**Hand-over after the visit to the racing club shop**

The shop sells to pilots who race by live video and build their own craft. It wants a frame kit for a five-inch, true-X racing quadcopter, with the flight camera included. It expects to sell 500 a year. The pilot adds motors, propellers, electronics and battery.

**It must take**
- four motors, about 28 mm across, with M3 holes on 16 to 19 mm circles and a shaft clip underneath; each pulls 12 N and draws 37 A at full throttle
- 127 mm propellers, which may touch neither each other nor the frame
- a 36 mm flight controller on a 30.5 mm square (M3), or a small one on a 20 mm square (M2)
- a 200 g battery, up to 26 V, with an XT60 plug and a 12 mm strap; unplugging takes 60 N
- a standard 26 mm camera, 28 mm over its M2 side bosses, with a second pair of threads 9.5 mm from the pivot
- a 10 g video antenna on an SMA bulkhead, and two 3 mm receiver tubes

**Targets**
- Bare frame within a 210 mm square, for the carrying case.
- At most 150 g with camera.
- Supply: 60 A steady, 148 A for 10 s. Pilots dislike loose battery leads.
- Camera tilt from 20 to 50 degrees upward, set at the field with a hex key, and held in flight.
- A 600 g craft that hits a wall nose first and stops at 50 g keeps its camera whole.
- Crashes are routine. A pilot must be able to replace whatever carries one motor without taking the electronics off.
- Nothing may shake loose at 30,000 rpm.
- Works cost below 60 euros without the camera. The shop won't pay for expensive tooling.

The designer's answer:

**What the racing asks of the frame**

Full throttle gives 4 × 12 = 48 N. On 600 g that is 80 m/s², so a 200 g battery pulls on its strap with 16 N. A nose-first stop at 50 g puts 0.6 × 490 = 294 N, say 300 N, on whatever guards the camera. The motors draw 4 × 37 = 148 A. Heights below count from the top of the arms, and y runs from the centre to the nose.

**1. Propellers and camera set the motor spacing: 210 mm diagonal**

The motors stand on a 148.5 mm square, which leaves 21.5 mm between neighbouring discs. The camera cage reaches forward between the front discs, and its nose corner, 16 mm from the middle and at y 45.3, is 65.0 mm from a motor axis. The blade reaches 63.5 mm. At a 205 mm diagonal that distance falls to 62.7 mm, and the blades hit the cage. The carrying case would allow about 250 mm, but each arm would be 20 mm longer and its bending moment over a quarter higher.

**2. Four separate arms, so a crash costs one arm**

A one-piece cross has fewer joints, but one broken arm scraps it and the whole craft must be stripped. I clamp four identical 4 mm arms between a 2 mm bottom plate and a 2 mm upper board; two lie turned over. Each has an outer clamp bolt, a cage foot screw in its heel, and a root that butts against its neighbours. The root is slotted round the stack bolt. With the first two screws out and the stack bolt loosened, the arm slides out under the electronics.

**3. Phenolic laminate, because of the price**

Carbon-epoxy sheet is about five times as strong and much stiffer, but dearer. Thrust doesn't demand it: near the heel, 58 mm from the motor, the arm is about 15.7 mm wide, so 12 × 58 / (15.7 × 4² / 6) ≈ 17 MPa. Phenolic laminate bears that about five times over. The price is flex and a weak arm in a crash, which the check takes up. Gaps to live metal are kept as conductive carbon would need them, so the same outlines can be cut in it later.

**4. The upper clamp plate also distributes the power**

A separate distribution board would add a layer and its wiring. A 2 mm FR4 board with heavy copper planes does both jobs. Solder pads on its lobes feed the speed controllers, and the battery connector's cups are soldered straight to its underside, so no battery leads hang loose. The strap passes round the 35.5 mm waist. Its 16 N bends the board's middle section, 31 mm wide, by 16 × 30.5 / 4 / (31 × 2² / 6) ≈ 6 MPa.

**5. Two metal hoops round the camera**

A top plate on four 5 mm posts is simpler. But a wall then pushes on that plate's edge, about 52 mm up. Unless the thin plate holds the posts' heads square, each post takes 75 × 52 = 3900 N mm, about 365 MPa in a tube tapped M3, well past the yield of 6061. Two 5 mm hoops of 7075 work in their own plane instead. Each takes 150 N, and with feet 62 mm apart its front screw holds 150 × 32.3 / 62 ≈ 78 N. Laminate hoops would split where screws enter on edge.

Hoops outside the camera would stand 29 mm apart, with outer faces 19.5 mm from the middle. That corner is only 61.8 mm from the motor axis, inside the blades. So the hoops stand 19 mm apart, the camera body sits in their openings, and 1.5 mm side plates carry it from outside. Four cross standoffs tie the hoops together.

**6. Camera tilt by friction**

On each side one M2 screw on the lens axis is the pivot, and a second, 9.5 mm away, runs in a curved slot. Both squeeze the side plate against the boss, with a 0.5 mm nylon washer between. In a crash the 14 g camera pulls 6.9 N less than 10 mm from the pivot, or under 0.07 N m; I estimate the friction at 0.5 N m. The slot's end stops the tilt at 15 degrees, and the upper front standoff stops the lens at 58.

**7. The solder must not take the pull of unplugging**

A milled aluminium mount slides onto the edges of the rear heels, and the rear cage screws hold its wings. A cone-point set screw bites 0.6 mm into the connector's shell. The cups are soldered last, from below, so no strain is locked in.

**8. Battery and antennas**

A 4 mm rubber pad keeps the pack 2 mm clear of the lowest screw tips. The antennas sit on a 2 mm plate that slopes at 45 degrees across the hoops' tails.

**Making 500 kits a year**

- Arms, bottom plate, side plates and antenna plate: routed phenolic sheet, with no tooling. Inside corners are rounded for the cutter.
- Power board: etched, drilled and routed FR4.
- Hoops: milled from 7075 plate, drilled on edge and polished. The nut windows have relieved lower corners, because a cutter leaves no square ones.
- Connector mount: milled 7075, anodised.
- Standoffs: turned 6061 bar, tapped at both ends.
- Battery pad: die-cut EPDM. Apart from drilling jigs, its steel-rule die is the only special tool.
- Bought: camera, XT60, hexagon spacers, screws, nuts, washers, cable tie.

**Assembly and service**

1. Press four nuts into the bottom plate; lay on the arms and the board; fit the M3 × 10 arm screws.
2. Pass M3 × 12 stack screws up into the 10 mm spacers. They enter 4 mm and leave 6 mm for the controller's screws.
3. Solder the camera's three wires to the board and tie them to the front left spacer, clear of the controller's edge.
4. Press lock nuts into the hoops. Build the cage round the camera, add the antenna plate, then screw the front feet from below.
5. Fix the connector in its mount, slide it onto the heels, fit the rear foot screws and solder the cups.
6. Plug in the camera, set its tilt and stick on the pad.

**Check against the brief**

- *Motors, controllers, antennas:* met, with motor slots on 16 to 19 mm, an 8 mm clip hole, controller squares of 30.5 and 20 mm, and antenna holes of 6.5 and 3 mm.
- *Propellers:* met at rest, with 21.5 mm between discs and 1.5 mm to the cage in plan. To be tested at full thrust: the arm lifts about 2 mm, which leans the disc inward by about 1 mm. Hole play and blade flex must fit in the 0.5 mm left, or the arms must grow.
- *210 mm square:* met, 182 mm.
- *150 g:* met by estimate. I aim at 119 g (105 g frame, 14 g camera), but my tally with all hardware is nearer 134 g. To be weighed.
- *12 N thrust:* met for a single pull, with 17 MPa in the arm and about 40 MPa in the middle of the bottom plate, roughly half of what the laminate bears. Fatigue at the holes isn't shown; if its sum fails, the bottom plate must be thicker.
- *Nose-first crash:* to be tested. I estimate 130 MPa in the hoops, a quarter of their yield. On a flat wall the front arms touch before the hoops, as they reach 45 mm further; their share is still to be worked out. The lens stays only about 0.7 mm behind the hoops' nose, so anything flat meets the hoops before the lens, but a pointed branch may not.
- *Battery and strap:* met; the gap between the arms is 14.3 mm at the waist, and takes a 12 mm strap.
- *60 A steady, 148 A for 10 s:* to be tested. I expect the burst to warm the board by about 20 K. The copper's thickness isn't in the model yet; once it is set, the steady heat can be calculated.
- *60 N unplugging:* to be tested. I estimate that the set screw holds 120 N in damp nylon. Solder is stiffer, so its part of the pull needs a sum too.
- *Tilt 20 to 50 degrees:* met, 15 to 58, set with a 1.3 mm hex key. The hold is to be tested.
- *Replacing one motor's carrier:* met for the flight controller, which stays in place. Missed for a speed controller mounted on that arm, which must be moved to the new one: either the shop allows this, or speed controllers must go on the stack.
- *Vibration:* to be tested. Foot screws run in lock nuts, and the other screws carry patches.
- *60 euros:* not costed. Phenolic sheet, routing and the single cheap die serve it. Before release the parts need quotes, above all the milled hoops.

The weak spot is an arm that hits first: it gives out at about 63 N up or down at the motor. It is the part that breaks, and the cheap one to replace. Whether that will do is an open question to the shop; if not, the arms must be carbon.

design.py (build123d, millimetres) builds the pieces and their assembly, and ends with product, the parts list, where each made piece names the folder of its shop programs. Its other words: bodies: what moves as one, the first standing still; joins: how the copies of a body hold; joints: a tree, each at 0 in the pose drawn; holds_by: the pair that keeps a setting, or hand, or load; stops: copies that meet at the end of a range; cables: drawn only; order: each copy with the way it comes from, and how far; show: about six seconds of the product at work; in_place: wound, tied or threaded where it sits; yearly: how many are made in a year; spec: the ratings, loads, sizes and flows of such a product.

FILE: design.py
"""Five-inch true-X racing quadcopter frame with its flight camera. The nose points to +y."""
from math import cos, radians, sin, sqrt, tan

from build123d import *


# ---- Screws and their holes
M3, M3_CLEAR, M2, M2_CLEAR = 3, 3.2, 2, 2.2
PRESS_NUT_HOLE, PRESS_NUT_D, PRESS_NUT_H = 4.2, 5.6, 1.5  # standard M3 broaching nut; body and shank are equally high
PRESS_NUT_SHANK = PRESS_NUT_HOLE + 0.08  # its knurl is 4.7 across, and cuts its own way into the plate
BUTTON_HEADS = {M3: (5.7, 1.65, 2), M2: (3.5, 1.3, 1.3)}  # across, high, hex key
NUT_AF, NUT_HIGH = 5.5, 4  # standard M3 lock nut
SET_SCREW_L, SET_SCREW_KEY, POINT_D, POINT_ANGLE = 3, 0.9, 0.5, 90  # standard M2 cone-point set screw, light enough for the mount's thin side walls

# ---- The sandwich, from the floor up
PAD_T = 4  # firm rubber, about 2 proud of every screw head and of the connector mount
PLATE_T, ARM_T, BOARD_T = 2, 4, 2
ARM_UNDER = PAD_T + PLATE_T
DECK = ARM_UNDER + ARM_T  # top of the arms; the cage's heights count from here
BOARD_TOP = DECK + BOARD_T
BOLT_SQUARE = 44
STACK_SQUARE = 30.5  # standard flight controller stack, M3
SMALL_STACK_SQUARE = 20  # standard small stack, M2
SPACER_AF, SPACER_H = 5, 10  # standard hexagon spacer; 6 of its thread are left for the flight controller's screw
CONTROLLER_W, CONTROLLER_T = 36, 1.6  # standard flight controller, whose place on the spacers stays free

# ---- Arm
DIAGONAL = 210
REACH = DIAGONAL / 2
ARM_ANGLE = 45
NECK_W = 15
FLARE_AT, FLARE_R = 79.5, 45  # where the neck widens into the motor pad
CHEEK_AT, CHEEK_W, CHEEK_R = 106.7, 29.4, 15  # the pad's width at its corners, before rounding
POINT_AT, TIP_R = 134.2, 8
SHAFT_HOLE = 8
MOTOR_BOLTS = (16, 19)  # standard base of 22xx and 23xx motors, M3
HEEL_END, HEEL_R, HEEL_CORNER_R = 36.5, 20, 0.5
HEEL_GAP = 17.6  # the heels reach in past the hoops, to leave carbon round each foot screw and under its head
CROTCH = 9.5  # neighbouring roots part this far ahead of the centre
BAY = (HEEL_GAP / 2, 14.2, 4)  # corner (x, y, radius) of the bay that keeps the carbon 2.5 from the connector's joints
PRONG_END, PRONG_R = 4, 0.5  # the root is forked round the stack bolt
ROOT_PLAY = 0.02  # the roots butt against each other

# ---- Board and bottom plate: the front right quarter as corners (x, y, radius)
WAIST_W, PLATE_END = 35.5, 25.5
NOTCH_TIP = (0, 9.3, 1.1)
NOTCH_SIDE = [(9.4, PLATE_END, 0.8), (7, 16.3, 15)]
LOBE = [(WAIST_W / 2, 8.4, 1.5), (29.4, 20, 0.5), (23.9, PLATE_END, 10)]
NUT_LOBE = [LOBE[0], (30.2, 20.8, 0.5), (24, 27, 5), (18, 27, 2), (16.5, PLATE_END, 2)]  # 5 from each press nut to the edge
TAIL_CUT = [(9.4, PLATE_END, 0.8), (8.6, 21.9, 1)]  # the board's room for the connector
TAIL_BAY = [(BAY[0], PLATE_END, 0.8), BAY]  # the bottom plate's, through which the connector is soldered
ESC_PAD, ESC_PADS = (5.4, 2.7), [(22, 15.3), (13.6, 20.9)]  # solder pads on both flanks of a lobe
BATTERY_PAD, ACCESSORY_PAD = ((3.4, -19), (5.6, 4.8)), ((2.6, -14), (3, 4.6))  # middle and size, right one of a pair
CUP_PAD = [(0.6, -21.4), (6.3, -21.4), (6.3, -16.4), (5.6, -15.4), (0.6, -12.7)]  # underneath, in the bay, for the connector's solder cups
LEAD_PAD, LEAD_PADS = (2, 1), [(9, 17.4), (9, 16), (9, 14.6)]  # plus, minus, video: the camera's on the left, the transmitter's on the right
SIGN, SIGN_AT = (1.4, 0.25), 1.4  # polarity sign of a solder pad: its strokes, and its middle from the pad's edge

# ---- Battery pad: it surrounds the stack screws' heads, and its tail shuts the connector's bay from below
PAD_LOBE = [(17, 8.7, 3), (20.6, 12.3, 4), (20.6, 18.6, 4), (14.4, 24.8, 2), (10, 24.8, 1)]
PAD_NOTCH = [(7.8, 16, 15), (0, 8.3, 1.5)]
PAD_TAIL = [(8.6, 21.7, 1)]
PAD_HOLES = {STACK_SQUARE: 6.4, SMALL_STACK_SQUARE: 4.2}
PAD_WINDOW = [(13, 5, 3), (-13, 5, 3), (-13, -5, 3), (13, -5, 3)]

# ---- Hoop: corners (y, height, radius)
HOOP_T, HOOP_GAP, HOOP_EDGE = 5, 19, 0.3
HOOP_X = (HOOP_GAP + HOOP_T) / 2
HOOP_NOSE, HOOP_TOP, FOOT_START, FOOT_TOP = 45.6, 52.3, 26, 10.2
SEAT_ANGLE, SEAT = 45, (-28.5, 22.5)  # the antenna plate's flat, and its screw on it
SEAT_WAY = (cos(radians(SEAT_ANGLE)), sin(radians(SEAT_ANGLE)))
CHIN, NOSE, CROWN = (HOOP_NOSE, 14, 48), (HOOP_NOSE, HOOP_TOP, 20), (13, HOOP_TOP, 52)
SEAT_ENDS = [(24.6, 65), (-9.2, 14)]  # the corners up and down the slope from that screw, and their radii
BACK, TAIL = [(SEAT[0] + run * SEAT_WAY[0], SEAT[1] + run * SEAT_WAY[1], radius) for run, radius in SEAT_ENDS]
HOOP_OUTSIDE = [(HEEL_END, 0, 0), CHIN, NOSE, CROWN, BACK, TAIL, (-HEEL_END, 0, 0)]
# In front, the inner edge and the windows lie behind the side plate
HOOP_INSIDE = [(-FOOT_START, 0, 0), (-24.1, 18, 17), (-3, 34.5, 50), (16.5, 42.4, 40), (37.6, 42.4, 13),
               (37.6, 18, 20), (35.6, FOOT_TOP, 4), (FOOT_START, FOOT_TOP, 1.5), (FOOT_START, 0, 0)]
WINDOW_R = 1.1
HOOP_WINDOWS = [
    [(-33.2, 10.2, 2), (-27.2, 10.2, 2), (-26, 15.4, 2), (-31, 19.8, 2)],
    [(-25.4, 22.8, 1.5), (-20.8, 22.6, 2), (-6.2, 34, WINDOW_R), (-9, 38.6, WINDOW_R), (-18, 30.6, 30)],
    [(-7.8, 39.2, WINDOW_R), (-5, 34.8, WINDOW_R), (-0.4, 37.6, WINDOW_R), (-1.9, 43.2, WINDOW_R)],
    [(4.6, 40.4, WINDOW_R), (9, 42, WINDOW_R), (7.6, 47.6, WINDOW_R), (3.8, 46, WINDOW_R)],
    [(13.8, 43.2, WINDOW_R), (21.4, 44, WINDOW_R), (20.8, 50.4, 1.5), (13.8, 49.4, WINDOW_R)],
    [(26.8, 44.2, WINDOW_R), (32, 42.2, WINDOW_R), (35.6, 48.2, 1.5), (27.2, 51, 1.5)],
    [(33.2, 41.4, WINDOW_R), (37.6, 37.8, 10), (39.2, 33, WINDOW_R), (44.2, 33, 1.5), (42.4, 41.6, 14), (36.8, 47.2, 1.5)],
    [(39.2, 31.6, WINDOW_R), (39, 19.4, WINDOW_R), (43.2, 19.4, WINDOW_R), (44.1, 31.6, 1.5)],
    [(36, 7.4, WINDOW_R), (39.3, 7.4, WINDOW_R), (42.2, 13.4, WINDOW_R), (38.2, 13.4, WINDOW_R)],
]
FOOT_Y = 31  # a screw comes up through each heel
FEET = (FOOT_Y, -FOOT_Y)
NUT_PRESS = 0.08  # a lock nut is pressed into each foot's window, tight on its flats and its crown
NUT_W, NUT_H, NUT_RELIEF_R = NUT_AF - NUT_PRESS, NUT_HIGH - NUT_PRESS / 2, 1.05
NUT_FLOOR, FOOT_HOLE_DEPTH = 3.5, 11.5  # each screw ends one turn past its nut's nylon ring, in a hole through the window's roof
SEAT_HOLE_DEPTH = 11  # tapped right through the band

# ---- Cross standoffs: (y, height)
STANDOFF_D, END_CHAMFER = 5, 0.2
STANDOFF_CORE, STANDOFF_THREAD = 2.5, 7
FRONT_STANDOFFS = [(24, 48.2), (40.8, 16.4)]
REAR_STANDOFFS = [(11, 46.1), (1.8, 42.2)]

# ---- Side plate: its nose runs inside the hoop's
SIDE_T, SIDE_INSET, SIDE_DROP, SIDE_LIFT = 1.5, 0.3, 1, 0.3
SIDE_X = HOOP_GAP / 2 + HOOP_T
SIDE_NOSE, SIDE_TOP = HOOP_NOSE - SIDE_INSET, HOOP_TOP - SIDE_DROP
SIDE_OUTLINE = [(HEEL_END - SIDE_INSET, SIDE_LIFT, 1), (SIDE_NOSE, *CHIN[1:]), (SIDE_NOSE, SIDE_TOP, 19), (17.5, SIDE_TOP, 2),
                (19.5, 44.5, 3), (24.8, 39.6, 1.5), (16.5, 34.5, 4), (17.7, 19, 30), (22, 8, 20), (27.2, SIDE_LIFT, 2)]
SIDE_SLOTS = [((27.4, 44.6), (30.2, 46.6), 2.4), ((29.9, 41.3), (35.2, 44.3), 2.8)]
SIDE_WINDOW = [(27, 36.6, WINDOW_R), (43, 36.2, WINDOW_R), (39, 42.6, WINDOW_R)]
PIVOT, ARC_R, ARC_SPAN = (23, 26), 9.5, 70  # the camera turns on one screw, and a second locks it in the curved slot
NUT_ROOM, NUT_ROOM_UP, NUT_ROOM_DEPTH = (5, 4.6, WINDOW_R), 2, 0.9  # for the corner of the front lock nut

# ---- Antenna plate
ANTENNA_T, EAR_H, CROWN_H, CROWN_R, EAR_R = 2, 7.5, 10.8, 13, 0.5
SMA_HOLE, TUBE_HOLE, TUBE_SPAN, ANTENNA_Y = 6.5, 3, 12.4, 1.6  # SMA bulkhead and two receiver tubes

# ---- XT60 battery connector (standard sizes) and its mount
XT_W, XT_H, XT_L, XT_BEVEL, XT_R = 15.6, 8.1, 16, (3, 2.4), 1.6
XT_WALL, XT_DEPTH, XT_PITCH, XT_PIN_D = 0.9, 8.5, 7.2, 3.5
XT_PANEL, XT_PANEL_AT = (9, 4, 0.3), 3  # the sunk panel in each broad face
CUP_D, CUP_BORE, CUP_L, COLLAR_AT = 4.4, 3.2, 4.8, 3  # solder cup, and the collar that the shell is moulded round
SOLDER_GAP = 0.1  # the mount alone places the connector; solder fills what is left between cups and board
XT_FRONT, XT_Z = -22, DECK - SOLDER_GAP - CUP_D / 2
MOUNT_PLAY, MOUNT_WALL, MOUNT_L, MOUNT_R, MOUNT_LEAD_IN = 0.1, 1.3, 10.8, 2, 0.3
MOUNT_FRONT, MOUNT_Z = MOUNT_L - HEEL_END, XT_Z - MOUNT_PLAY  # the set screw takes up the play, upward and to the left
WING_TOP = ARM_UNDER - MOUNT_Z
WING_SPAN, WING_T, BELLY_W, WING_ROOT_W = 31.6, 2.2, 15, 21
WING_SEAT, SPOT_D = 2, 6  # spot faces for the rear foot screws
GROOVE_X, GROOVE_H = HEEL_GAP / 2 - MOUNT_PLAY, ARM_T + 0.2  # the mount slides onto the edges of the rear heels
SET_SCREW_AT, SET_SCREW_BITE = 2.4, 0.6  # from the mount's nose end; its point sinks into the shell's lower bevel, at 0.18 N m at most

# ---- Camera: standard 26 mm case, 28 over its M2 side bosses, with the pivot on the lens axis. Lengths count from its back, heights from the lens axis
CAMERA_W, CAMERA_R, CASE_L = 26, 3, 7.5
COVER_T, SEAM = 1.5, 0.3  # the back cover, and the groove where it meets the case
WELL_D, WELL_DEPTH, COVER_SCREW_D = 3.2, 1.5, 2.6  # the cover's two screws
FLARE = [(CASE_L, CAMERA_W, CAMERA_R), (9.2, 25, 3.8), (10.8, 21.6, 6), (12.5, 17.4, 7.6), (14.6, 15.2, 7.5)]  # length, width, corner radius
NECK_D, NECK_END = 15, 18.3
BARREL_D, BARREL_START, BARREL_PITCH = 12, 14, 0.5  # standard M12 lens thread
RING_END, LENS_D, LENS_START, LENS_END = 19.8, 16.4, 20.3, 25
GLASS_D, GLASS_SEAT = 13.4, 1.5
BOSS_SPAN, BOSS_AT, BOSS_D, BOSS_THREAD, CAMERA_SCREW_L = 28, 4.5, 5, 5, 6
BOSS_HEIGHTS = (0, -ARC_R)  # pivot and lock screw
WASHER_T = SIDE_X - BOSS_SPAN / 2  # a nylon washer is stuck on each boss
BACK_ROW = 9.6  # height of the sockets, the microphone and the upper of the case's two screws on its back
SOCKET, SOCKET_X, SOCKET_PITCH, PLUG_OUT = (8.6, 3.2, 3.5), 6, 1.25, 1.5
MENU_SOCKET, MENU_X, MICROPHONE_X, CONTACT_W = (3.4, 3.2, 3.5), -0.5, -5, 0.4
TILT = 38
TILT_LOW, TILT_RACE, TILT_HIGH = 15, 55, 58  # lower stop, a fast racing angle, upper stop

# ---- Camera lead: three wires that come down ahead of the flight controller, and are tied to the front left spacer under it
WIRE_D, WIRE_FLAT = 0.8, 60  # 30 AWG, side by side on the flat that faces this way
TIE_W, TIE_T, TIE_HEAD, TIE_HEIGHT = 1.8, 0.8, (2.4, 2.8, 3.2), 7
LEAD_BOW = (9.5, 20.5)  # y and height of the slack, which lasts for the whole tilt
LEAD_DROP = CONTROLLER_W / 2 + 1.4  # y at which the lead passes the controller's edge, under the left hoop

UP, DOWN = (Align.CENTER, Align.CENTER, Align.MIN), (Align.CENTER, Align.CENTER, Align.MAX)


def rounded(corners):
    """A face inside the corners (x, y, radius)."""
    with BuildSketch() as face:
        Polygon(*[corner[:2] for corner in corners], align=None)
        for x, y, radius in corners:
            if radius:
                fillet(face.vertices().sort_by_distance((x, y, 0))[0], radius)
    return face.sketch


def mirrored(corners, sx, sy):
    """The corners in another quarter, still running the same way round."""
    return [(sx * x, sy * y, r) for x, y, r in corners][::sx * sy]


def square(side):
    return [(sx * side / 2, sy * side / 2) for sx, sy in ((1, 1), (-1, 1), (-1, -1), (1, -1))]


def on_arm(x, y):
    """A point of the frame's front right quarter, along and across that arm."""
    a = radians(ARM_ANGLE)
    return x * cos(a) + y * sin(a), y * cos(a) - x * sin(a)


def make_arm():
    half, blade = NECK_W / 2, [(FLARE_AT, NECK_W / 2, FLARE_R), (CHEEK_AT, CHEEK_W / 2, CHEEK_R)]
    spread = half * sqrt(2)  # where the neck's edges cross the frame's axes
    prong = PRONG_END - ROOT_PLAY * sqrt(2)
    corners = [(PRONG_END, -prong, PRONG_R), (*on_arm(spread + ROOT_PLAY, ROOT_PLAY), 0), *[(u, -v, r) for u, v, r in blade],
               (POINT_AT, 0, TIP_R), *blade[::-1], (*on_arm(HEEL_END - spread, HEEL_END), HEEL_R),
               (*on_arm(HEEL_GAP / 2, HEEL_END), HEEL_CORNER_R), (*on_arm(*BAY[:2]), BAY[2]),
               (*on_arm(ROOT_PLAY, CROTCH), 0), (PRONG_END, prong, PRONG_R)]
    with BuildPart() as arm:
        extrude(rounded(corners), ARM_T)
        with BuildSketch():
            with Locations((REACH, 0)):
                Circle(SHAFT_HOLE / 2)
                with PolarLocations(sum(MOTOR_BOLTS) / 4, 4, ARM_ANGLE):
                    SlotCenterToCenter((MOTOR_BOLTS[1] - MOTOR_BOLTS[0]) / 2, M3_CLEAR)
            with Locations(on_arm(BOLT_SQUARE / 2, BOLT_SQUARE / 2), on_arm(HOOP_X, FOOT_Y)):
                Circle(M3_CLEAR / 2)
            SlotCenterToCenter(STACK_SQUARE * sqrt(2), M3_CLEAR)  # the arm slides off its stack bolt
        extrude(amount=ARM_T, mode=Mode.SUBTRACT)
    return arm.part


def centre_outline(lobe, tail):
    """Four lobes along the arms, a notch at the nose, and the given cut at the tail."""
    front, rear = lobe + NOTCH_SIDE, lobe + tail
    return [*front, NOTCH_TIP, *mirrored(front, -1, 1), *mirrored(rear, -1, -1), *mirrored(rear, 1, -1)]


def make_bottom_plate():
    with BuildPart() as plate:
        extrude(rounded(centre_outline(NUT_LOBE, TAIL_BAY)), PLATE_T)
        for side, d in ((BOLT_SQUARE, PRESS_NUT_HOLE), (STACK_SQUARE, M3_CLEAR), (SMALL_STACK_SQUARE, M2_CLEAR)):
            with Locations(*square(side)):
                Hole(d / 2)
    return plate.part


def make_power_board():
    with BuildPart() as board:
        extrude(rounded(centre_outline(LOBE, TAIL_CUT)), BOARD_T)
        for side, d in ((BOLT_SQUARE, M3_CLEAR), (STACK_SQUARE, M3_CLEAR), (SMALL_STACK_SQUARE, M2_CLEAR)):
            with Locations(*square(side)):
                Hole(d / 2)
    return board.part


def pad_outline():
    front, rear = PAD_LOBE + PAD_NOTCH[:1], PAD_LOBE + PAD_TAIL
    return [*front, PAD_NOTCH[1], *mirrored(front, -1, 1), *mirrored(rear, -1, -1), *mirrored(rear, 1, -1)]


def make_battery_pad():
    with BuildPart() as pad:
        extrude(rounded(pad_outline()), PAD_T)
        extrude(rounded(PAD_WINDOW), PAD_T, mode=Mode.SUBTRACT)
        for side, d in PAD_HOLES.items():
            with Locations(*square(side)):
                Hole(d / 2)
    return pad.part


def nut_window(y):
    """The window for a foot's lock nut; its lower corners are relieved, so that the nut sits flat."""
    inset = 0.7 * NUT_RELIEF_R
    with BuildSketch() as window:
        with Locations((y, NUT_FLOOR)):
            Rectangle(NUT_W, NUT_H, align=(Align.CENTER, Align.MIN))
        fillet(window.vertices().group_by(Axis.Y)[-1], NUT_RELIEF_R)
        with Locations(*[(y + side * (NUT_W / 2 - inset), NUT_FLOOR + inset) for side in (1, -1)]):
            Circle(NUT_RELIEF_R)  # a cutter leaves no square corner
    return window.sketch


def hoop_outline():
    return rounded(HOOP_OUTSIDE + HOOP_INSIDE)


def make_hoop():
    """Lies flat: x is the frame's y, y is the height above the arms."""
    with BuildPart() as hoop:
        extrude(hoop_outline(), HOOP_T)
        chamfer(hoop.edges().filter_by(Plane.XY), HOOP_EDGE)
        for window in [*map(rounded, HOOP_WINDOWS), *map(nut_window, FEET)]:
            extrude(window, HOOP_T, mode=Mode.SUBTRACT)
        with Locations(*FRONT_STANDOFFS, *REAR_STANDOFFS):
            Hole(M3_CLEAR / 2)
        for y in FEET:
            with Locations(Plane((y, 0, HOOP_T / 2), z_dir=(0, 1, 0))):
                Cylinder(M3_CLEAR / 2, FOOT_HOLE_DEPTH, align=UP, mode=Mode.SUBTRACT)
        with Locations(Plane((*SEAT, HOOP_T / 2), z_dir=(SEAT_WAY[1], -SEAT_WAY[0], 0))):
            Cylinder(M3 / 2, SEAT_HOLE_DEPTH, align=UP, mode=Mode.SUBTRACT)
    return hoop.part


def make_left_side_plate():
    """Lies like the hoop, with the face that touches it on top."""
    with BuildPart() as plate:
        extrude(rounded(SIDE_OUTLINE), SIDE_T)
        extrude(rounded(SIDE_WINDOW), SIDE_T, mode=Mode.SUBTRACT)
        with BuildSketch():
            for a, b, width in SIDE_SLOTS:
                SlotCenterPoint((Vector(a) + Vector(b)) / 2, b, width)
            SlotArc(Edge.make_circle(ARC_R, Plane(PIVOT), TILT_LOW - 90, TILT_LOW - 90 + ARC_SPAN), M2_CLEAR)
            with Locations(*FRONT_STANDOFFS):
                Circle(M3_CLEAR / 2)
            with Locations(PIVOT):
                Circle(M2_CLEAR / 2)
        extrude(amount=SIDE_T, mode=Mode.SUBTRACT)
        with BuildSketch(Plane.XY.offset(SIDE_T)):
            with Locations((FOOT_Y, NUT_FLOOR + NUT_ROOM_UP)):
                RectangleRounded(*NUT_ROOM)
        extrude(amount=-NUT_ROOM_DEPTH, mode=Mode.SUBTRACT)
    return plate.part


def make_right_side_plate():
    with BuildPart() as plate:
        add(make_left_side_plate())
        mirror(about=Plane.YZ, mode=Mode.REPLACE)
    return plate.part


def make_antenna_plate():
    with BuildPart() as plate:
        with BuildSketch() as outline:
            with Locations((0, CROWN_H - EAR_H / 2 - CROWN_R)):
                Circle(CROWN_R)
            split(bisect_by=Plane.XZ, keep=Keep.BOTTOM)
            RectangleRounded(2 * SIDE_X, EAR_H, EAR_R)
            fillet(outline.vertices().group_by(Axis.Y)[-1].sort_by_distance((0, 0, 0))[:2], 3)
        extrude(amount=ANTENNA_T)
        for places, d in (([(0, ANTENNA_Y)], SMA_HOLE), ([(s * TUBE_SPAN / 2, ANTENNA_Y) for s in (1, -1)], TUBE_HOLE), ([(s * HOOP_X, 0) for s in (1, -1)], M3_CLEAR)):
            with Locations(*places):
                Hole(d / 2)
    return plate.part


def xt_corners(grow):
    """The XT60's keyed section, larger all round by grow."""
    x, y, r = XT_W / 2 + grow, XT_H / 2 + grow, XT_R + grow
    bx, by = XT_BEVEL[0] + 0.65 * grow, XT_BEVEL[1] + 0.52 * grow
    return [(x, y - by, r), (x - bx, y, r), (-x, y, r), (-x, -y, r), (x - bx, -y, r), (x, by - y, r)]


def mount_window():
    return rounded([(x, y, XT_R) for x, y, _ in xt_corners(MOUNT_PLAY)])


def mount_outline():
    """A sleeve round the connector, with a wing under each rear heel."""
    shoulder, crest, corner = [(x, y, MOUNT_R) for x, y, _ in xt_corners(MOUNT_PLAY + MOUNT_WALL)[:3]]
    under, tip = WING_TOP - WING_T, WING_SPAN / 2
    wing = [(BELLY_W / 2, -crest[1], 3), (WING_ROOT_W / 2, under, 6), (tip, under, 1), (tip, WING_TOP, 0), (shoulder[0], WING_TOP, 0)]
    return rounded([*wing, shoulder, crest, corner, *mirrored(wing, -1, 1)])


def set_screw_seat():
    """In the mount: where the set screw meets the middle of the shell's lower bevel, with z along the screw, outward."""
    middle = ((XT_W - XT_BEVEL[0]) / 2 - MOUNT_PLAY, (XT_BEVEL[1] - XT_H) / 2 + MOUNT_PLAY, SET_SCREW_AT)
    return Plane(middle, x_dir=(0, 0, 1), z_dir=(XT_BEVEL[1], -XT_BEVEL[0], 0))


def make_connector_mount():
    """z runs toward the tail, y is up."""
    with BuildPart() as mount:
        extrude(mount_outline(), MOUNT_L)
        extrude(mount_window(), MOUNT_L, mode=Mode.SUBTRACT)
        chamfer(mount.faces().sort_by(Axis.Z)[0].inner_wires()[0].edges(), MOUNT_LEAD_IN)
        for side in (1, -1):
            with Locations((side * (GROOVE_X + MOUNT_WALL / 2), WING_TOP + GROOVE_H / 2)):
                Box(MOUNT_WALL, GROOVE_H, MOUNT_L, align=UP, mode=Mode.SUBTRACT)
            with Locations(Plane((side * HOOP_X, WING_TOP - WING_SEAT, FOOT_Y + MOUNT_FRONT), z_dir=(0, -1, 0))):
                Cylinder(SPOT_D / 2, 2 * WING_T, align=UP, mode=Mode.SUBTRACT)
                Cylinder(M3_CLEAR / 2, 2 * WING_SEAT, mode=Mode.SUBTRACT)
        with Locations(set_screw_seat()):
            Cylinder(M2 / 2, 2 * SET_SCREW_L, align=UP, mode=Mode.SUBTRACT)
    return mount.part


def make_cross_standoff():
    with BuildPart() as standoff:
        Cylinder(STANDOFF_D / 2, HOOP_GAP)
        chamfer(standoff.edges().filter_by(GeomType.CIRCLE), END_CHAMFER)
        Hole(STANDOFF_CORE / 2)
        with Locations(*[(0, 0, end * (HOOP_GAP - STANDOFF_THREAD) / 2) for end in (1, -1)]):
            Cylinder(M3 / 2, STANDOFF_THREAD, mode=Mode.SUBTRACT)
    return standoff.part


# ---- Bought parts
def make_stack_spacer():
    with BuildPart() as spacer:
        with BuildSketch():
            RegularPolygon(SPACER_AF / 2, 6, major_radius=False, rotation=30)
        extrude(amount=SPACER_H / 2, both=True)
        Hole(M3 / 2)
    return spacer.part


def make_set_screw():
    """Its point is at z = -SET_SCREW_BITE."""
    cone = (M2 - POINT_D) / 2 / tan(radians(POINT_ANGLE / 2))
    with BuildPart() as screw:
        with Locations((0, 0, -SET_SCREW_BITE)):
            Cylinder(M2 / 2, SET_SCREW_L, align=UP)
        chamfer(screw.edges().sort_by(Axis.Z)[0], (M2 - POINT_D) / 2, cone, reference=screw.faces().sort_by(Axis.Z)[0])
        with BuildSketch(screw.faces().sort_by(Axis.Z)[-1]):
            RegularPolygon(SET_SCREW_KEY / 2, 6, major_radius=False)
        extrude(amount=-0.4 * SET_SCREW_L, mode=Mode.SUBTRACT)
    return screw.part


def make_connector_shell():
    dent = CONNECTOR.inverse() * SET_SCREW * make_set_screw()
    with BuildPart() as shell:
        extrude(rounded(xt_corners(0)), XT_L)
        extrude(Pos(0, 0, XT_L) * rounded(xt_corners(-XT_WALL)), -XT_DEPTH, mode=Mode.SUBTRACT)
        with GridLocations(XT_PITCH, 0, 2, 1):
            Hole(XT_PIN_D / 2)
            with Locations((0, 0, COLLAR_AT)):
                Cylinder(CUP_D / 2, 1.5, mode=Mode.SUBTRACT)
        with Locations(*[(-XT_BEVEL[0] / 3, side * XT_H / 2, XT_PANEL_AT) for side in (1, -1)]):
            Box(XT_PANEL[0], 2 * XT_PANEL[2], XT_PANEL[1], mode=Mode.SUBTRACT)
        add(dent, mode=Mode.SUBTRACT)  # pressed by the set screw's point
    return shell.part


def make_connector_pin():
    """A cross-slit pin with a round solder cup."""
    with BuildPart() as pin:
        Cylinder(XT_PIN_D / 2, XT_L - 0.8, align=UP)
        fillet(pin.edges().sort_by(Axis.Z)[-1], 0.4)
        with Locations((0, 0, COLLAR_AT)):
            Cylinder(CUP_D / 2, 1.5)
        with Locations((0, 0, XT_L)):
            Cylinder(1, XT_DEPTH - 1, align=DOWN, mode=Mode.SUBTRACT)
            for turn in (0, 90):
                Box(2 * XT_PIN_D, 0.35, XT_DEPTH - 2, rotation=(0, 0, turn), align=DOWN, mode=Mode.SUBTRACT)
        Cylinder(CUP_D / 2, CUP_L, align=DOWN)
        with Locations((0, 0, -0.5)):
            Cylinder(CUP_BORE / 2, CUP_L, align=DOWN, mode=Mode.SUBTRACT)
    return pin.part


def make_camera_case():
    """z is the lens axis, y is up."""
    with BuildPart() as case:
        with BuildSketch():
            RectangleRounded(CAMERA_W, CAMERA_W, CAMERA_R)
        extrude(amount=CASE_L)
        fillet(case.edges().group_by(Axis.Z)[0], 1)
        with BuildSketch(Plane.XY.offset(COVER_T)):
            Rectangle(2 * CAMERA_W, 2 * CAMERA_W)
            RectangleRounded(CAMERA_W - 2 * SEAM, CAMERA_W - 2 * SEAM, CAMERA_R - SEAM, mode=Mode.SUBTRACT)
        extrude(amount=SEAM, mode=Mode.SUBTRACT)
        for z, width, radius in FLARE:
            with BuildSketch(Plane.XY.offset(z)):
                RectangleRounded(width, width, radius)
        loft()
        Cylinder(NECK_D / 2, NECK_END, align=UP)
        with Locations((0, 0, NECK_END)):
            Hole(BARREL_D / 2, NECK_END - BARREL_START + 1)
        with Locations(*[(0, height, BOSS_AT) for height in BOSS_HEIGHTS]):
            Cylinder(BOSS_D / 2, BOSS_SPAN, rotation=(0, 90, 0))
            with GridLocations(BOSS_SPAN - BOSS_THREAD, 0, 2, 1):
                Cylinder(M2 / 2, BOSS_THREAD, rotation=(0, 90, 0), mode=Mode.SUBTRACT)
        for size, x in ((SOCKET, SOCKET_X), (MENU_SOCKET, MENU_X)):
            with Locations((x, BACK_ROW)):
                Box(*size, align=UP, mode=Mode.SUBTRACT)
        with Locations((MENU_X, BACK_ROW, MENU_SOCKET[2])), GridLocations(SOCKET_PITCH, 0, 2, 1):
            Box(CONTACT_W, CONTACT_W, MENU_SOCKET[2] - 1, align=DOWN)
        with Locations((-BACK_ROW, BACK_ROW, WELL_DEPTH), (BACK_ROW, -BACK_ROW, WELL_DEPTH)):
            Cylinder(WELL_D / 2, WELL_DEPTH, align=DOWN, mode=Mode.SUBTRACT)
            Cylinder(COVER_SCREW_D / 2, WELL_DEPTH / 2, align=DOWN)
            for turn in (0, 90):
                Box(0.6 * COVER_SCREW_D, SEAM, WELL_DEPTH, rotation=(0, 0, turn), align=DOWN, mode=Mode.SUBTRACT)
        with Locations((MICROPHONE_X, BACK_ROW)):
            Cylinder(0.6, 1.5, align=UP, mode=Mode.SUBTRACT)
    return case.part


def make_camera_lens():
    with BuildPart() as lens:
        with Locations((0, 0, LENS_START)):
            Cylinder(LENS_D / 2, LENS_END - LENS_START, align=UP)
        chamfer(lens.edges().filter_by(GeomType.CIRCLE), 0.6)
        with Locations((0, 0, BARREL_START)):
            Cylinder(BARREL_D / 2, LENS_START - BARREL_START, align=UP)
        with Locations((0, 0, NECK_END)):
            Cylinder(NECK_D / 2, RING_END - NECK_END, align=UP)  # lock ring
        with Locations((0, 0, LENS_END)):
            Hole(GLASS_D / 2 + 0.02, GLASS_SEAT)
    return lens.part


def make_lens_glass():
    with BuildPart() as glass:
        with BuildSketch(Plane.XZ):
            with BuildLine():
                edge = Polyline((0, LENS_END + 0.5), (0, LENS_END - GLASS_SEAT), (GLASS_D / 2, LENS_END - GLASS_SEAT), (GLASS_D / 2, LENS_END - 0.5))
                TangentArc(edge @ 0, edge @ 1, tangent=(1, 0))
            make_face()
        revolve(axis=Axis.Z)
    return glass.part


def make_camera_plug():
    # The lead that comes with the camera is plugged in
    with BuildPart() as plug:
        with Locations((SOCKET_X, BACK_ROW, -PLUG_OUT)):
            Box(SOCKET[0], SOCKET[1], SOCKET[2] + PLUG_OUT, align=UP)
    return plug.part


def make_camera_washer():
    with BuildPart() as washer:
        Cylinder(BOSS_D / 2, WASHER_T, align=UP)
        Hole(M2_CLEAR / 2)
    return washer.part


def tied_wires():
    return [Vector((SPACER_AF + WIRE_D) / 2, k * WIRE_D).rotate(Axis.Z, WIRE_FLAT) for k in (1, 0, -1)]


def make_cable_tie():
    """Drawn tight round the spacer and the wires."""
    with BuildSketch() as bundle:
        RegularPolygon(SPACER_AF / 2, 6, major_radius=False, rotation=30)
        Rectangle(SPACER_AF / 2 + WIRE_D, SPACER_AF * tan(radians(30)), rotation=WIRE_FLAT, align=(Align.MIN, Align.CENTER))
    with BuildPart() as tie:
        extrude(offset(bundle.sketch, TIE_T, mode=Mode.PRIVATE), TIE_W / 2, both=True)
        with PolarLocations(SPACER_AF / 2, 1, -WIRE_FLAT):
            Box(*TIE_HEAD, align=(Align.MIN, Align.CENTER, Align.CENTER))
        extrude(bundle.sketch, TIE_W, both=True, mode=Mode.SUBTRACT)
    return tie.part


def make_button_screw(d, length):
    rim, high, key = BUTTON_HEADS[d]
    with BuildPart() as screw:
        with BuildSketch(Plane.XZ):
            with BuildLine():
                edge = Polyline((0.65 * key, high), (0, high), (0, -length), (d / 2 - 0.3, -length), (d / 2, 0.3 - length), (d / 2, 0), (rim / 2, 0), (rim / 2, 0.3))
                RadiusArc(edge @ 1, edge @ 0, -d)
            make_face()
        revolve(axis=Axis.Z)
        with BuildSketch(Plane.XY.offset(high)):
            RegularPolygon(key / 2, 6, major_radius=False)
        extrude(amount=-0.65 * high, mode=Mode.SUBTRACT)
    return screw.part


def make_lock_nut():
    with BuildPart() as nut:
        with BuildSketch():
            RegularPolygon(NUT_AF / 2, 6, major_radius=False)
        extrude(amount=2.4)
        with Locations((0, 0, 2.4)):
            Cone(2.6, 2.2, NUT_HIGH - 2.4, align=UP)
        Hole(M3 / 2)
    return nut.part


def make_press_nut():
    with BuildPart() as nut:
        Cylinder(PRESS_NUT_D / 2, PRESS_NUT_H, align=UP)
        Cylinder(PRESS_NUT_SHANK / 2, PRESS_NUT_H, align=DOWN)
        Hole(M3 / 2)
    return nut.part


# ---- Places
SIDES = (-1, 1)
FLIP = Rot(180, 0, 0)
CAMERA = Pos(0, PIVOT[0], DECK + PIVOT[1]) * Rot(TILT, 0, 0) * Plane((0, -BOSS_AT, 0), (-1, 0, 0), (0, 1, 0)).location
LOCK = (PIVOT[0] + ARC_R * sin(radians(TILT)), PIVOT[1] - ARC_R * cos(radians(TILT)))
ANTENNA = Pos(0, SEAT[0], DECK + SEAT[1]) * Rot(SEAT_ANGLE, 0, 0)
CONNECTOR = Pos(-MOUNT_PLAY, XT_FRONT, XT_Z) * Rot(90, 0, 0)
MOUNT = Pos(0, MOUNT_FRONT, MOUNT_Z) * Rot(90, 0, 0)
SET_SCREW = MOUNT * set_screw_seat().location
TIE = Pos(-STACK_SQUARE / 2, STACK_SQUARE / 2, DECK + TIE_HEIGHT)


def across(x, place, side):
    """On one side of the cage, x from the middle, with z pointing outward."""
    return Pos(side * x, place[0], DECK + place[1]) * Rot(0, 90 * side, 0)

if __name__ == "__main__":
    arm, hoop, standoff, spacer, pin = make_arm(), make_hoop(), make_cross_standoff(), make_stack_spacer(), make_connector_pin()
    screw = {length: make_button_screw(M3, length) for length in (8, 10, 12, 14)}
    camera_screw, washer, lock_nut, press_nut = make_button_screw(M2, CAMERA_SCREW_L), make_camera_washer(), make_lock_nut(), make_press_nut()
    assembly = Compound(children=[
        Pos(0, 0, PAD_T) * make_bottom_plate(),  # Bottom plate-1
        Pos(0, 0, ARM_UNDER) * Rot(0, 0, ARM_ANGLE) * arm,  # Arm-1
        Pos(0, 0, DECK) * Rot(0, 0, ARM_ANGLE + 90) * FLIP * arm,  # Arm-2
        Pos(0, 0, ARM_UNDER) * Rot(0, 0, ARM_ANGLE + 180) * arm,  # Arm-3
        Pos(0, 0, DECK) * Rot(0, 0, ARM_ANGLE + 270) * FLIP * arm,  # Arm-4
        Pos(0, 0, DECK) * make_power_board(),  # Power board-1
        Pos(0, 0, 0) * make_battery_pad(),  # Battery pad-1
        *[Pos(x, y, PAD_T) * FLIP * press_nut for x, y in square(BOLT_SQUARE)],  # Press nut
        *[Pos(x, y, BOARD_TOP) * screw[10] for x, y in square(BOLT_SQUARE)],  # Arm screw
        *[Pos(x, y, PAD_T) * FLIP * screw[12] for x, y in square(STACK_SQUARE)],  # Stack screw
        *[Pos(x, y, BOARD_TOP + SPACER_H / 2) * spacer for x, y in square(STACK_SQUARE)],  # Stack spacer
        CONNECTOR * make_connector_shell(),  # Connector shell-1
        *[CONNECTOR * Pos(side * XT_PITCH / 2, 0, 0) * pin for side in SIDES],  # Connector pin
        MOUNT * make_connector_mount(),  # Connector mount-1
        SET_SCREW * make_set_screw(),  # Set screw-1
        *[Pos(side * HOOP_X - HOOP_T / 2, 0, DECK) * Plane.YZ.location * hoop for side in SIDES],  # Hoop
        *[Pos(side * HOOP_X, y, DECK + NUT_FLOOR) * lock_nut for y in FEET for side in SIDES],  # Lock nut
        *[Pos(side * HOOP_X, FOOT_Y, ARM_UNDER) * FLIP * screw[12] for side in SIDES],  # Front foot screw
        *[Pos(side * HOOP_X, -FOOT_Y, ARM_UNDER - WING_SEAT) * FLIP * screw[14] for side in SIDES],  # Rear foot screw
        *[across(0, place, 1) * standoff for place in FRONT_STANDOFFS + REAR_STANDOFFS],  # Cross standoff
        Pos(-SIDE_X - SIDE_T, 0, DECK) * Plane.YZ.location * make_left_side_plate(),  # Left side plate-1
        Pos(SIDE_X + SIDE_T, 0, DECK) * Plane.YZ.location * Rot(0, 180, 0) * make_right_side_plate(),  # Right side plate-1
        *[across(SIDE_X + SIDE_T, place, side) * screw[12] for side in SIDES for place in FRONT_STANDOFFS],  # Side plate screw
        *[across(SIDE_X, place, side) * screw[10] for side in SIDES for place in REAR_STANDOFFS],  # Hoop screw
        ANTENNA * make_antenna_plate(),  # Antenna plate-1
        *[ANTENNA * Pos(side * HOOP_X, 0, ANTENNA_T) * screw[8] for side in SIDES],  # Antenna screw
        CAMERA * make_camera_case(),  # Camera case-1
        CAMERA * make_camera_lens(),  # Camera lens-1
        CAMERA * make_lens_glass(),  # Lens glass-1
        CAMERA * make_camera_plug(),  # Camera plug-1
        *[across(BOSS_SPAN / 2, place, side) * washer for place in (PIVOT, LOCK) for side in SIDES],  # Camera washer
        *[across(SIDE_X + SIDE_T, place, side) * camera_screw for place in (PIVOT, LOCK) for side in SIDES],  # Camera screw
        TIE * make_cable_tie(),  # Cable tie-1
    ])


def copies(name, *numbers):
    return [f"{name}-{n}" for n in numbers]


def put(names, way, travel):
    return {"put": names, "from": way, "travel": travel}


ABOVE, BELOW, LEFT, RIGHT, AHEAD, BEHIND = [0, 0, 1], [0, 0, -1], [-1, 0, 0], [1, 0, 0], [0, 1, 0], [0, -1, 0]


def camera_lead(pin, finish):
    """One wire from the camera's plug: a slack bow, down between camera and flight controller, through the tie and onto its pad."""
    start = (CAMERA * Pos(SOCKET_X + (2.5 - pin) * SOCKET_PITCH, BACK_ROW, -PLUG_OUT)).position
    back = [0, -cos(radians(TILT)), -sin(radians(TILT))]
    x = (pin - 1) * SOCKET_PITCH - HOOP_X
    return {"d": WIRE_D, "finish": finish, "through": [
        ["camera", list(start), back],
        ["frame", [x, LEAD_BOW[0], DECK + LEAD_BOW[1]], [0, 0.7, -0.7]],
        ["frame", [x, LEAD_DROP, BOARD_TOP + SPACER_H + CONTROLLER_T], BELOW],
        *[["frame", list(TIE.position + tied_wires()[pin] + (0, 0, end * TIE_W / 2)), BELOW] for end in (1, -1)],
        ["frame", [-LEAD_PADS[pin][0], LEAD_PADS[pin][1], BOARD_TOP + WIRE_D / 2], RIGHT]]}


OFF_SEAT = [0, -SEAT_WAY[1], SEAT_WAY[0]]
CARBON = {"material": "phenolic laminate", "finish": "#38393b plastic"}
MOTOR_THRUST = 12  # newtons, from a 2306 motor with a five-inch propeller at full throttle, where it takes 37 A from four cells
VOLTS, AMPS = 26, 60  # six cells, fully charged; the steady current
BATTERY_PULL, CRASH, PLUG_PULL = 16, 300, 60  # newtons: a 200 g pack at full thrust; a 600 g craft stopped at 50 g; unplugging
XT60 = "XT60 male battery connector, 60 A steady and 180 A in bursts"
FPV_CAMERA = "FPV camera 26 mm, 5 to 36 V, 1 W, with M12 lens and lead"
CAMERA_PARTS = ["Camera case-1", "Camera lens-1", "Lens glass-1", "Camera plug-1"]

product = {
    "name": "Five-inch FPV racing quadcopter frame",
    "yearly": 500,
    "pieces": {
        "Arm": {"folder": "arm", **CARBON},
        "Bottom plate": {"folder": "bottom_plate", **CARBON},
        "Left side plate": {"folder": "left_side_plate", **CARBON},
        "Right side plate": {"folder": "right_side_plate", **CARBON},
        "Antenna plate": {"folder": "antenna_plate", **CARBON},
        "Power board": {"folder": "power_board", "material": "FR4", "finish": "black plastic"},  # black solder mask, gilded pads
        "Hoop": {"folder": "hoop", "material": "aluminium 7075-T6", "finish": "polished aluminium"},
        "Connector mount": {"folder": "connector_mount", "material": "aluminium 7075-T6", "finish": "black anodised"},
        "Cross standoff": {"folder": "cross_standoff", "material": "aluminium 6061-T6", "finish": "black anodised"},
        "Battery pad": {"folder": "battery_pad", "material": "rubber EPDM", "finish": "black rubber"},  # 60 Shore A
        "Stack spacer": {"bought": f"hexagon spacer M3x{SPACER_H}, {SPACER_AF} across flats, tapped through", "material": "aluminium 6061-T6", "finish": "black anodised",
                         "threads": [{"male": False, "d": M3, "pitch": 0.5, "from": [0, 0, SPACER_H / 2], "to": [0, 0, -SPACER_H / 2]}]},
        "Connector shell": {"bought": XT60, "material": "PA6", "finish": "black plastic", "grams": 1.4},
        "Connector pin": {"bought": XT60, "material": "brass C360", "finish": "gold", "grams": 1},
        "Camera case": {"bought": FPV_CAMERA, "material": "ABS", "finish": "#f07c10 plastic", "grams": 9.3, "threads": [
            {"male": False, "d": M2, "pitch": 0.4, "from": [side * BOSS_SPAN / 2, height, BOSS_AT], "to": [side * (BOSS_SPAN / 2 - BOSS_THREAD), height, BOSS_AT]}
            for height in BOSS_HEIGHTS for side in SIDES] + [
            {"male": False, "d": BARREL_D, "pitch": BARREL_PITCH, "from": [0, 0, NECK_END], "to": [0, 0, BARREL_START - 1]}]},
        "Camera lens": {"bought": FPV_CAMERA, "material": "aluminium 6061-T6", "finish": "black anodised", "grams": 3.8, "threads": [
            {"male": True, "d": BARREL_D, "pitch": BARREL_PITCH, "from": [0, 0, NECK_END], "to": [0, 0, BARREL_START]}]},
        "Lens glass": {"bought": FPV_CAMERA, "material": "glass", "finish": "#2c2233 plastic", "grams": 0.7},  # clear and coated, dark from outside
        "Camera plug": {"bought": FPV_CAMERA, "material": "PA6", "finish": "white plastic", "grams": 0.2},  # keyed, and pulls out of the camera
        # In flight every screw is shaken: those of the feet run in lock nuts, and all others carry a locking patch.
        **{name: {"bought": f"ISO7380 M3x{length}", "finish": "blackened steel"} for name, length in (("Front foot screw", 12), ("Rear foot screw", 14))},
        **{name: {"bought": f"ISO7380 M3x{length} with thread lock patch", "finish": "blackened steel"} for name, length in (
            ("Arm screw", 10), ("Stack screw", 12), ("Side plate screw", 12), ("Hoop screw", 10), ("Antenna screw", 8))},
        # The camera's screws are loosened for each change of tilt, and run in ABS: their patch is plain nylon, with no adhesive.
        "Camera screw": {"bought": f"button head screw M2x{CAMERA_SCREW_L} with nylon patch", "material": "bolt steel 23MnB4", "finish": "blackened steel",
                         "threads": [{"male": True, "d": M2, "pitch": 0.4, "from": [0, 0, 0], "to": [0, 0, -CAMERA_SCREW_L]}]},
        "Camera washer": {"bought": f"self-adhesive nylon washer {M2_CLEAR} x {BOSS_D} x {WASHER_T}", "material": "PA6", "finish": "black plastic"},
        "Set screw": {"bought": f"ISO4027 M2x{SET_SCREW_L} cone-point set screw with thread lock patch", "material": "bolt steel 23MnB4", "finish": "blackened steel",
                      "threads": [{"male": True, "d": M2, "pitch": 0.4, "from": [0, 0, SET_SCREW_L - SET_SCREW_BITE], "to": [0, 0, 0]}]},
        "Lock nut": {"bought": "ISO10511 M3", "finish": "blackened steel"},
        "Press nut": {"bought": "broaching nut M3 for laminate, knurled shank", "material": "cold-heading steel C10C", "finish": "zinc steel",
                      "threads": [{"male": False, "d": M3, "pitch": 0.5, "from": [0, 0, PRESS_NUT_H], "to": [0, 0, -PRESS_NUT_H]}]},
        "Cable tie": {"bought": f"cable tie {TIE_W} x 71, cut short", "material": "PA6", "finish": "black plastic", "grams": 0.1},
    },
    "bodies": {"frame": ["Bottom plate-1"], "camera": CAMERA_PARTS + copies("Camera washer", 1, 2, 3, 4) + copies("Camera screw", 1, 2, 3, 4)},
    "joins": [*[[nut, "Bottom plate-1", "press"] for nut in copies("Press nut", 1, 2, 3, 4)],
              *[[nut, hoop, "press"] for nut, hoop in zip(copies("Lock nut", 1, 2, 3, 4), copies("Hoop", 1, 2, 1, 2))],
              *[[washer, "Camera case-1", "glue"] for washer in copies("Camera washer", 1, 2, 3, 4)],
              *[[pin, "Power board-1", "solder"] for pin in copies("Connector pin", 1, 2)],
              ["Battery pad-1", "Bottom plate-1", "glue"],  # self-adhesive
              ["Cable tie-1", "Stack spacer-2", "tie"], ["Lens glass-1", "Camera lens-1", "glue"]],
    # The frame is sold without motors, so the camera's tilt is its only axis. On each side the pivot screw and the lock screw squeeze the plate against the camera.
    "joints": [{"name": "camera tilt", "type": "hinge", "on": "frame", "moves": "camera", "at": [0, PIVOT[0], DECK + PIVOT[1]], "axis": [1, 0, 0],
                "range": [TILT_LOW - TILT, TILT_HIGH - TILT], "holds_by": ["Camera screw-3", "Left side plate-1"]}],  # the other three screws hold too
    "stops": [{"joint": "camera tilt", "at": TILT_LOW - TILT, "between": ["Camera screw-3", "Left side plate-1"]},
              {"joint": "camera tilt", "at": TILT_HIGH - TILT, "between": ["Camera lens-1", "Cross standoff-1"]}],
    # One rail: the flight battery, 14.8 to 26 V, through the XT60 into the board's planes: 60 A steady, and 148 A for 10 s of full throttle.
    # It feeds four pairs of pads for the builder's speed controllers (37 A each at the peak), a pair for accessories and the builder's capacitor,
    # and the camera (0.1 A) by the red and black wires. The yellow wire's video runs on by a track to the pads for the builder's transmitter.
    # The kit has no battery, switch or fuse: unplugging cuts everything.
    "cables": [camera_lead(pin, f"{colour} rubber") for pin, colour in enumerate(("red", "black", "yellow"))],
    "order": [
        {"put": ["Bottom plate-1"]},
        put(copies("Press nut", 1, 2, 3, 4), BELOW, 10),
        *[put([name], ABOVE, 15) for name in copies("Arm", 1, 2, 3, 4)],
        put(["Power board-1"], ABOVE, 20),
        put(copies("Arm screw", 1, 2, 3, 4), ABOVE, 15),
        put(copies("Stack screw", 1, 2, 3, 4), BELOW, 20),
        put(copies("Stack spacer", 1, 2, 3, 4), ABOVE, 10),
        {"put": ["Cable tie-1"], "in_place": "tied"},  # the camera's lead is soldered on and tied while the board is open
        {"group": "camera", "steps": [{"put": CAMERA_PARTS}, put(copies("Camera washer", 1, 3), LEFT, 5), put(copies("Camera washer", 2, 4), RIGHT, 5)]},
        {"group": "right hoop", "steps": [{"put": ["Hoop-2"]}, put(copies("Lock nut", 2, 4), RIGHT, 10)]},
        {"group": "cage", "steps": [
            {"put": ["Hoop-1"]},
            put(copies("Lock nut", 1, 3), LEFT, 10),
            put(["Left side plate-1"], LEFT, 10),
            put(copies("Side plate screw", 1, 2) + copies("Hoop screw", 1, 2), LEFT, 15),
            put(copies("Cross standoff", 1, 2, 3, 4), RIGHT, 15),
            put(["@camera"], RIGHT, 35),
            put(copies("Camera screw", 1, 3), LEFT, 10),
            put(["@right hoop"], RIGHT, 15),
            put(["Right side plate-1"], RIGHT, 10),
            put(copies("Side plate screw", 3, 4) + copies("Hoop screw", 3, 4) + copies("Camera screw", 2, 4), RIGHT, 15),
            put(["Antenna plate-1"], OFF_SEAT, 15),
            put(copies("Antenna screw", 1, 2), OFF_SEAT, 15)]},
        put(["@cage"], ABOVE, 30),
        put(copies("Front foot screw", 1, 2), BELOW, 15),
        {"group": "connector", "steps": [
            {"put": ["Connector mount-1"]},
            put(["Connector shell-1", *copies("Connector pin", 1, 2)], AHEAD, 20),
            put(["Set screw-1"], list(Plane(SET_SCREW).z_dir), 8)]},
        put(["@connector"], BEHIND, 25),
        put(copies("Rear foot screw", 1, 2), BELOW, 20),  # the cups are soldered only now, from below, so no strain is locked into them
        put(["Battery pad-1"], BELOW, 10),
    ],
    "show": [{"move": {"camera tilt": TILT_LOW - TILT}, "seconds": 1.5}, {"move": {"camera tilt": TILT_RACE - TILT}, "seconds": 3},
             {"move": {"camera tilt": 0}, "seconds": 1.5}],
    "spec": {"grams": 105 + 14,
             "size": [185, 185, None], "volts": VOLTS,
             "mates": [["Power board-1", f"holes {STACK_SQUARE}"], ["Power board-1", f"holes {SMALL_STACK_SQUARE}"], ["Stack spacer-1", "M3"]],
             "loads": [*[{"on": f"Arm-{n}", "newtons": MOTOR_THRUST, "way": ABOVE, "at": [x, y, DECK]} for n, (x, y) in enumerate(square(DIAGONAL / sqrt(2)), 1)],
                       *[{"on": f"Hoop-{n}", "newtons": CRASH / 2, "way": BEHIND, "at": [side * HOOP_X, HOOP_NOSE, DECK + NOSE[1] - NOSE[2]]} for n, side in enumerate(SIDES, 1)],
                       *[{"on": pin, "newtons": PLUG_PULL / 2, "way": BEHIND} for pin in copies("Connector pin", 1, 2)],
                       {"on": "Power board-1", "newtons": BATTERY_PULL, "way": BELOW, "at": [0, 0, BOARD_TOP]}]},
}
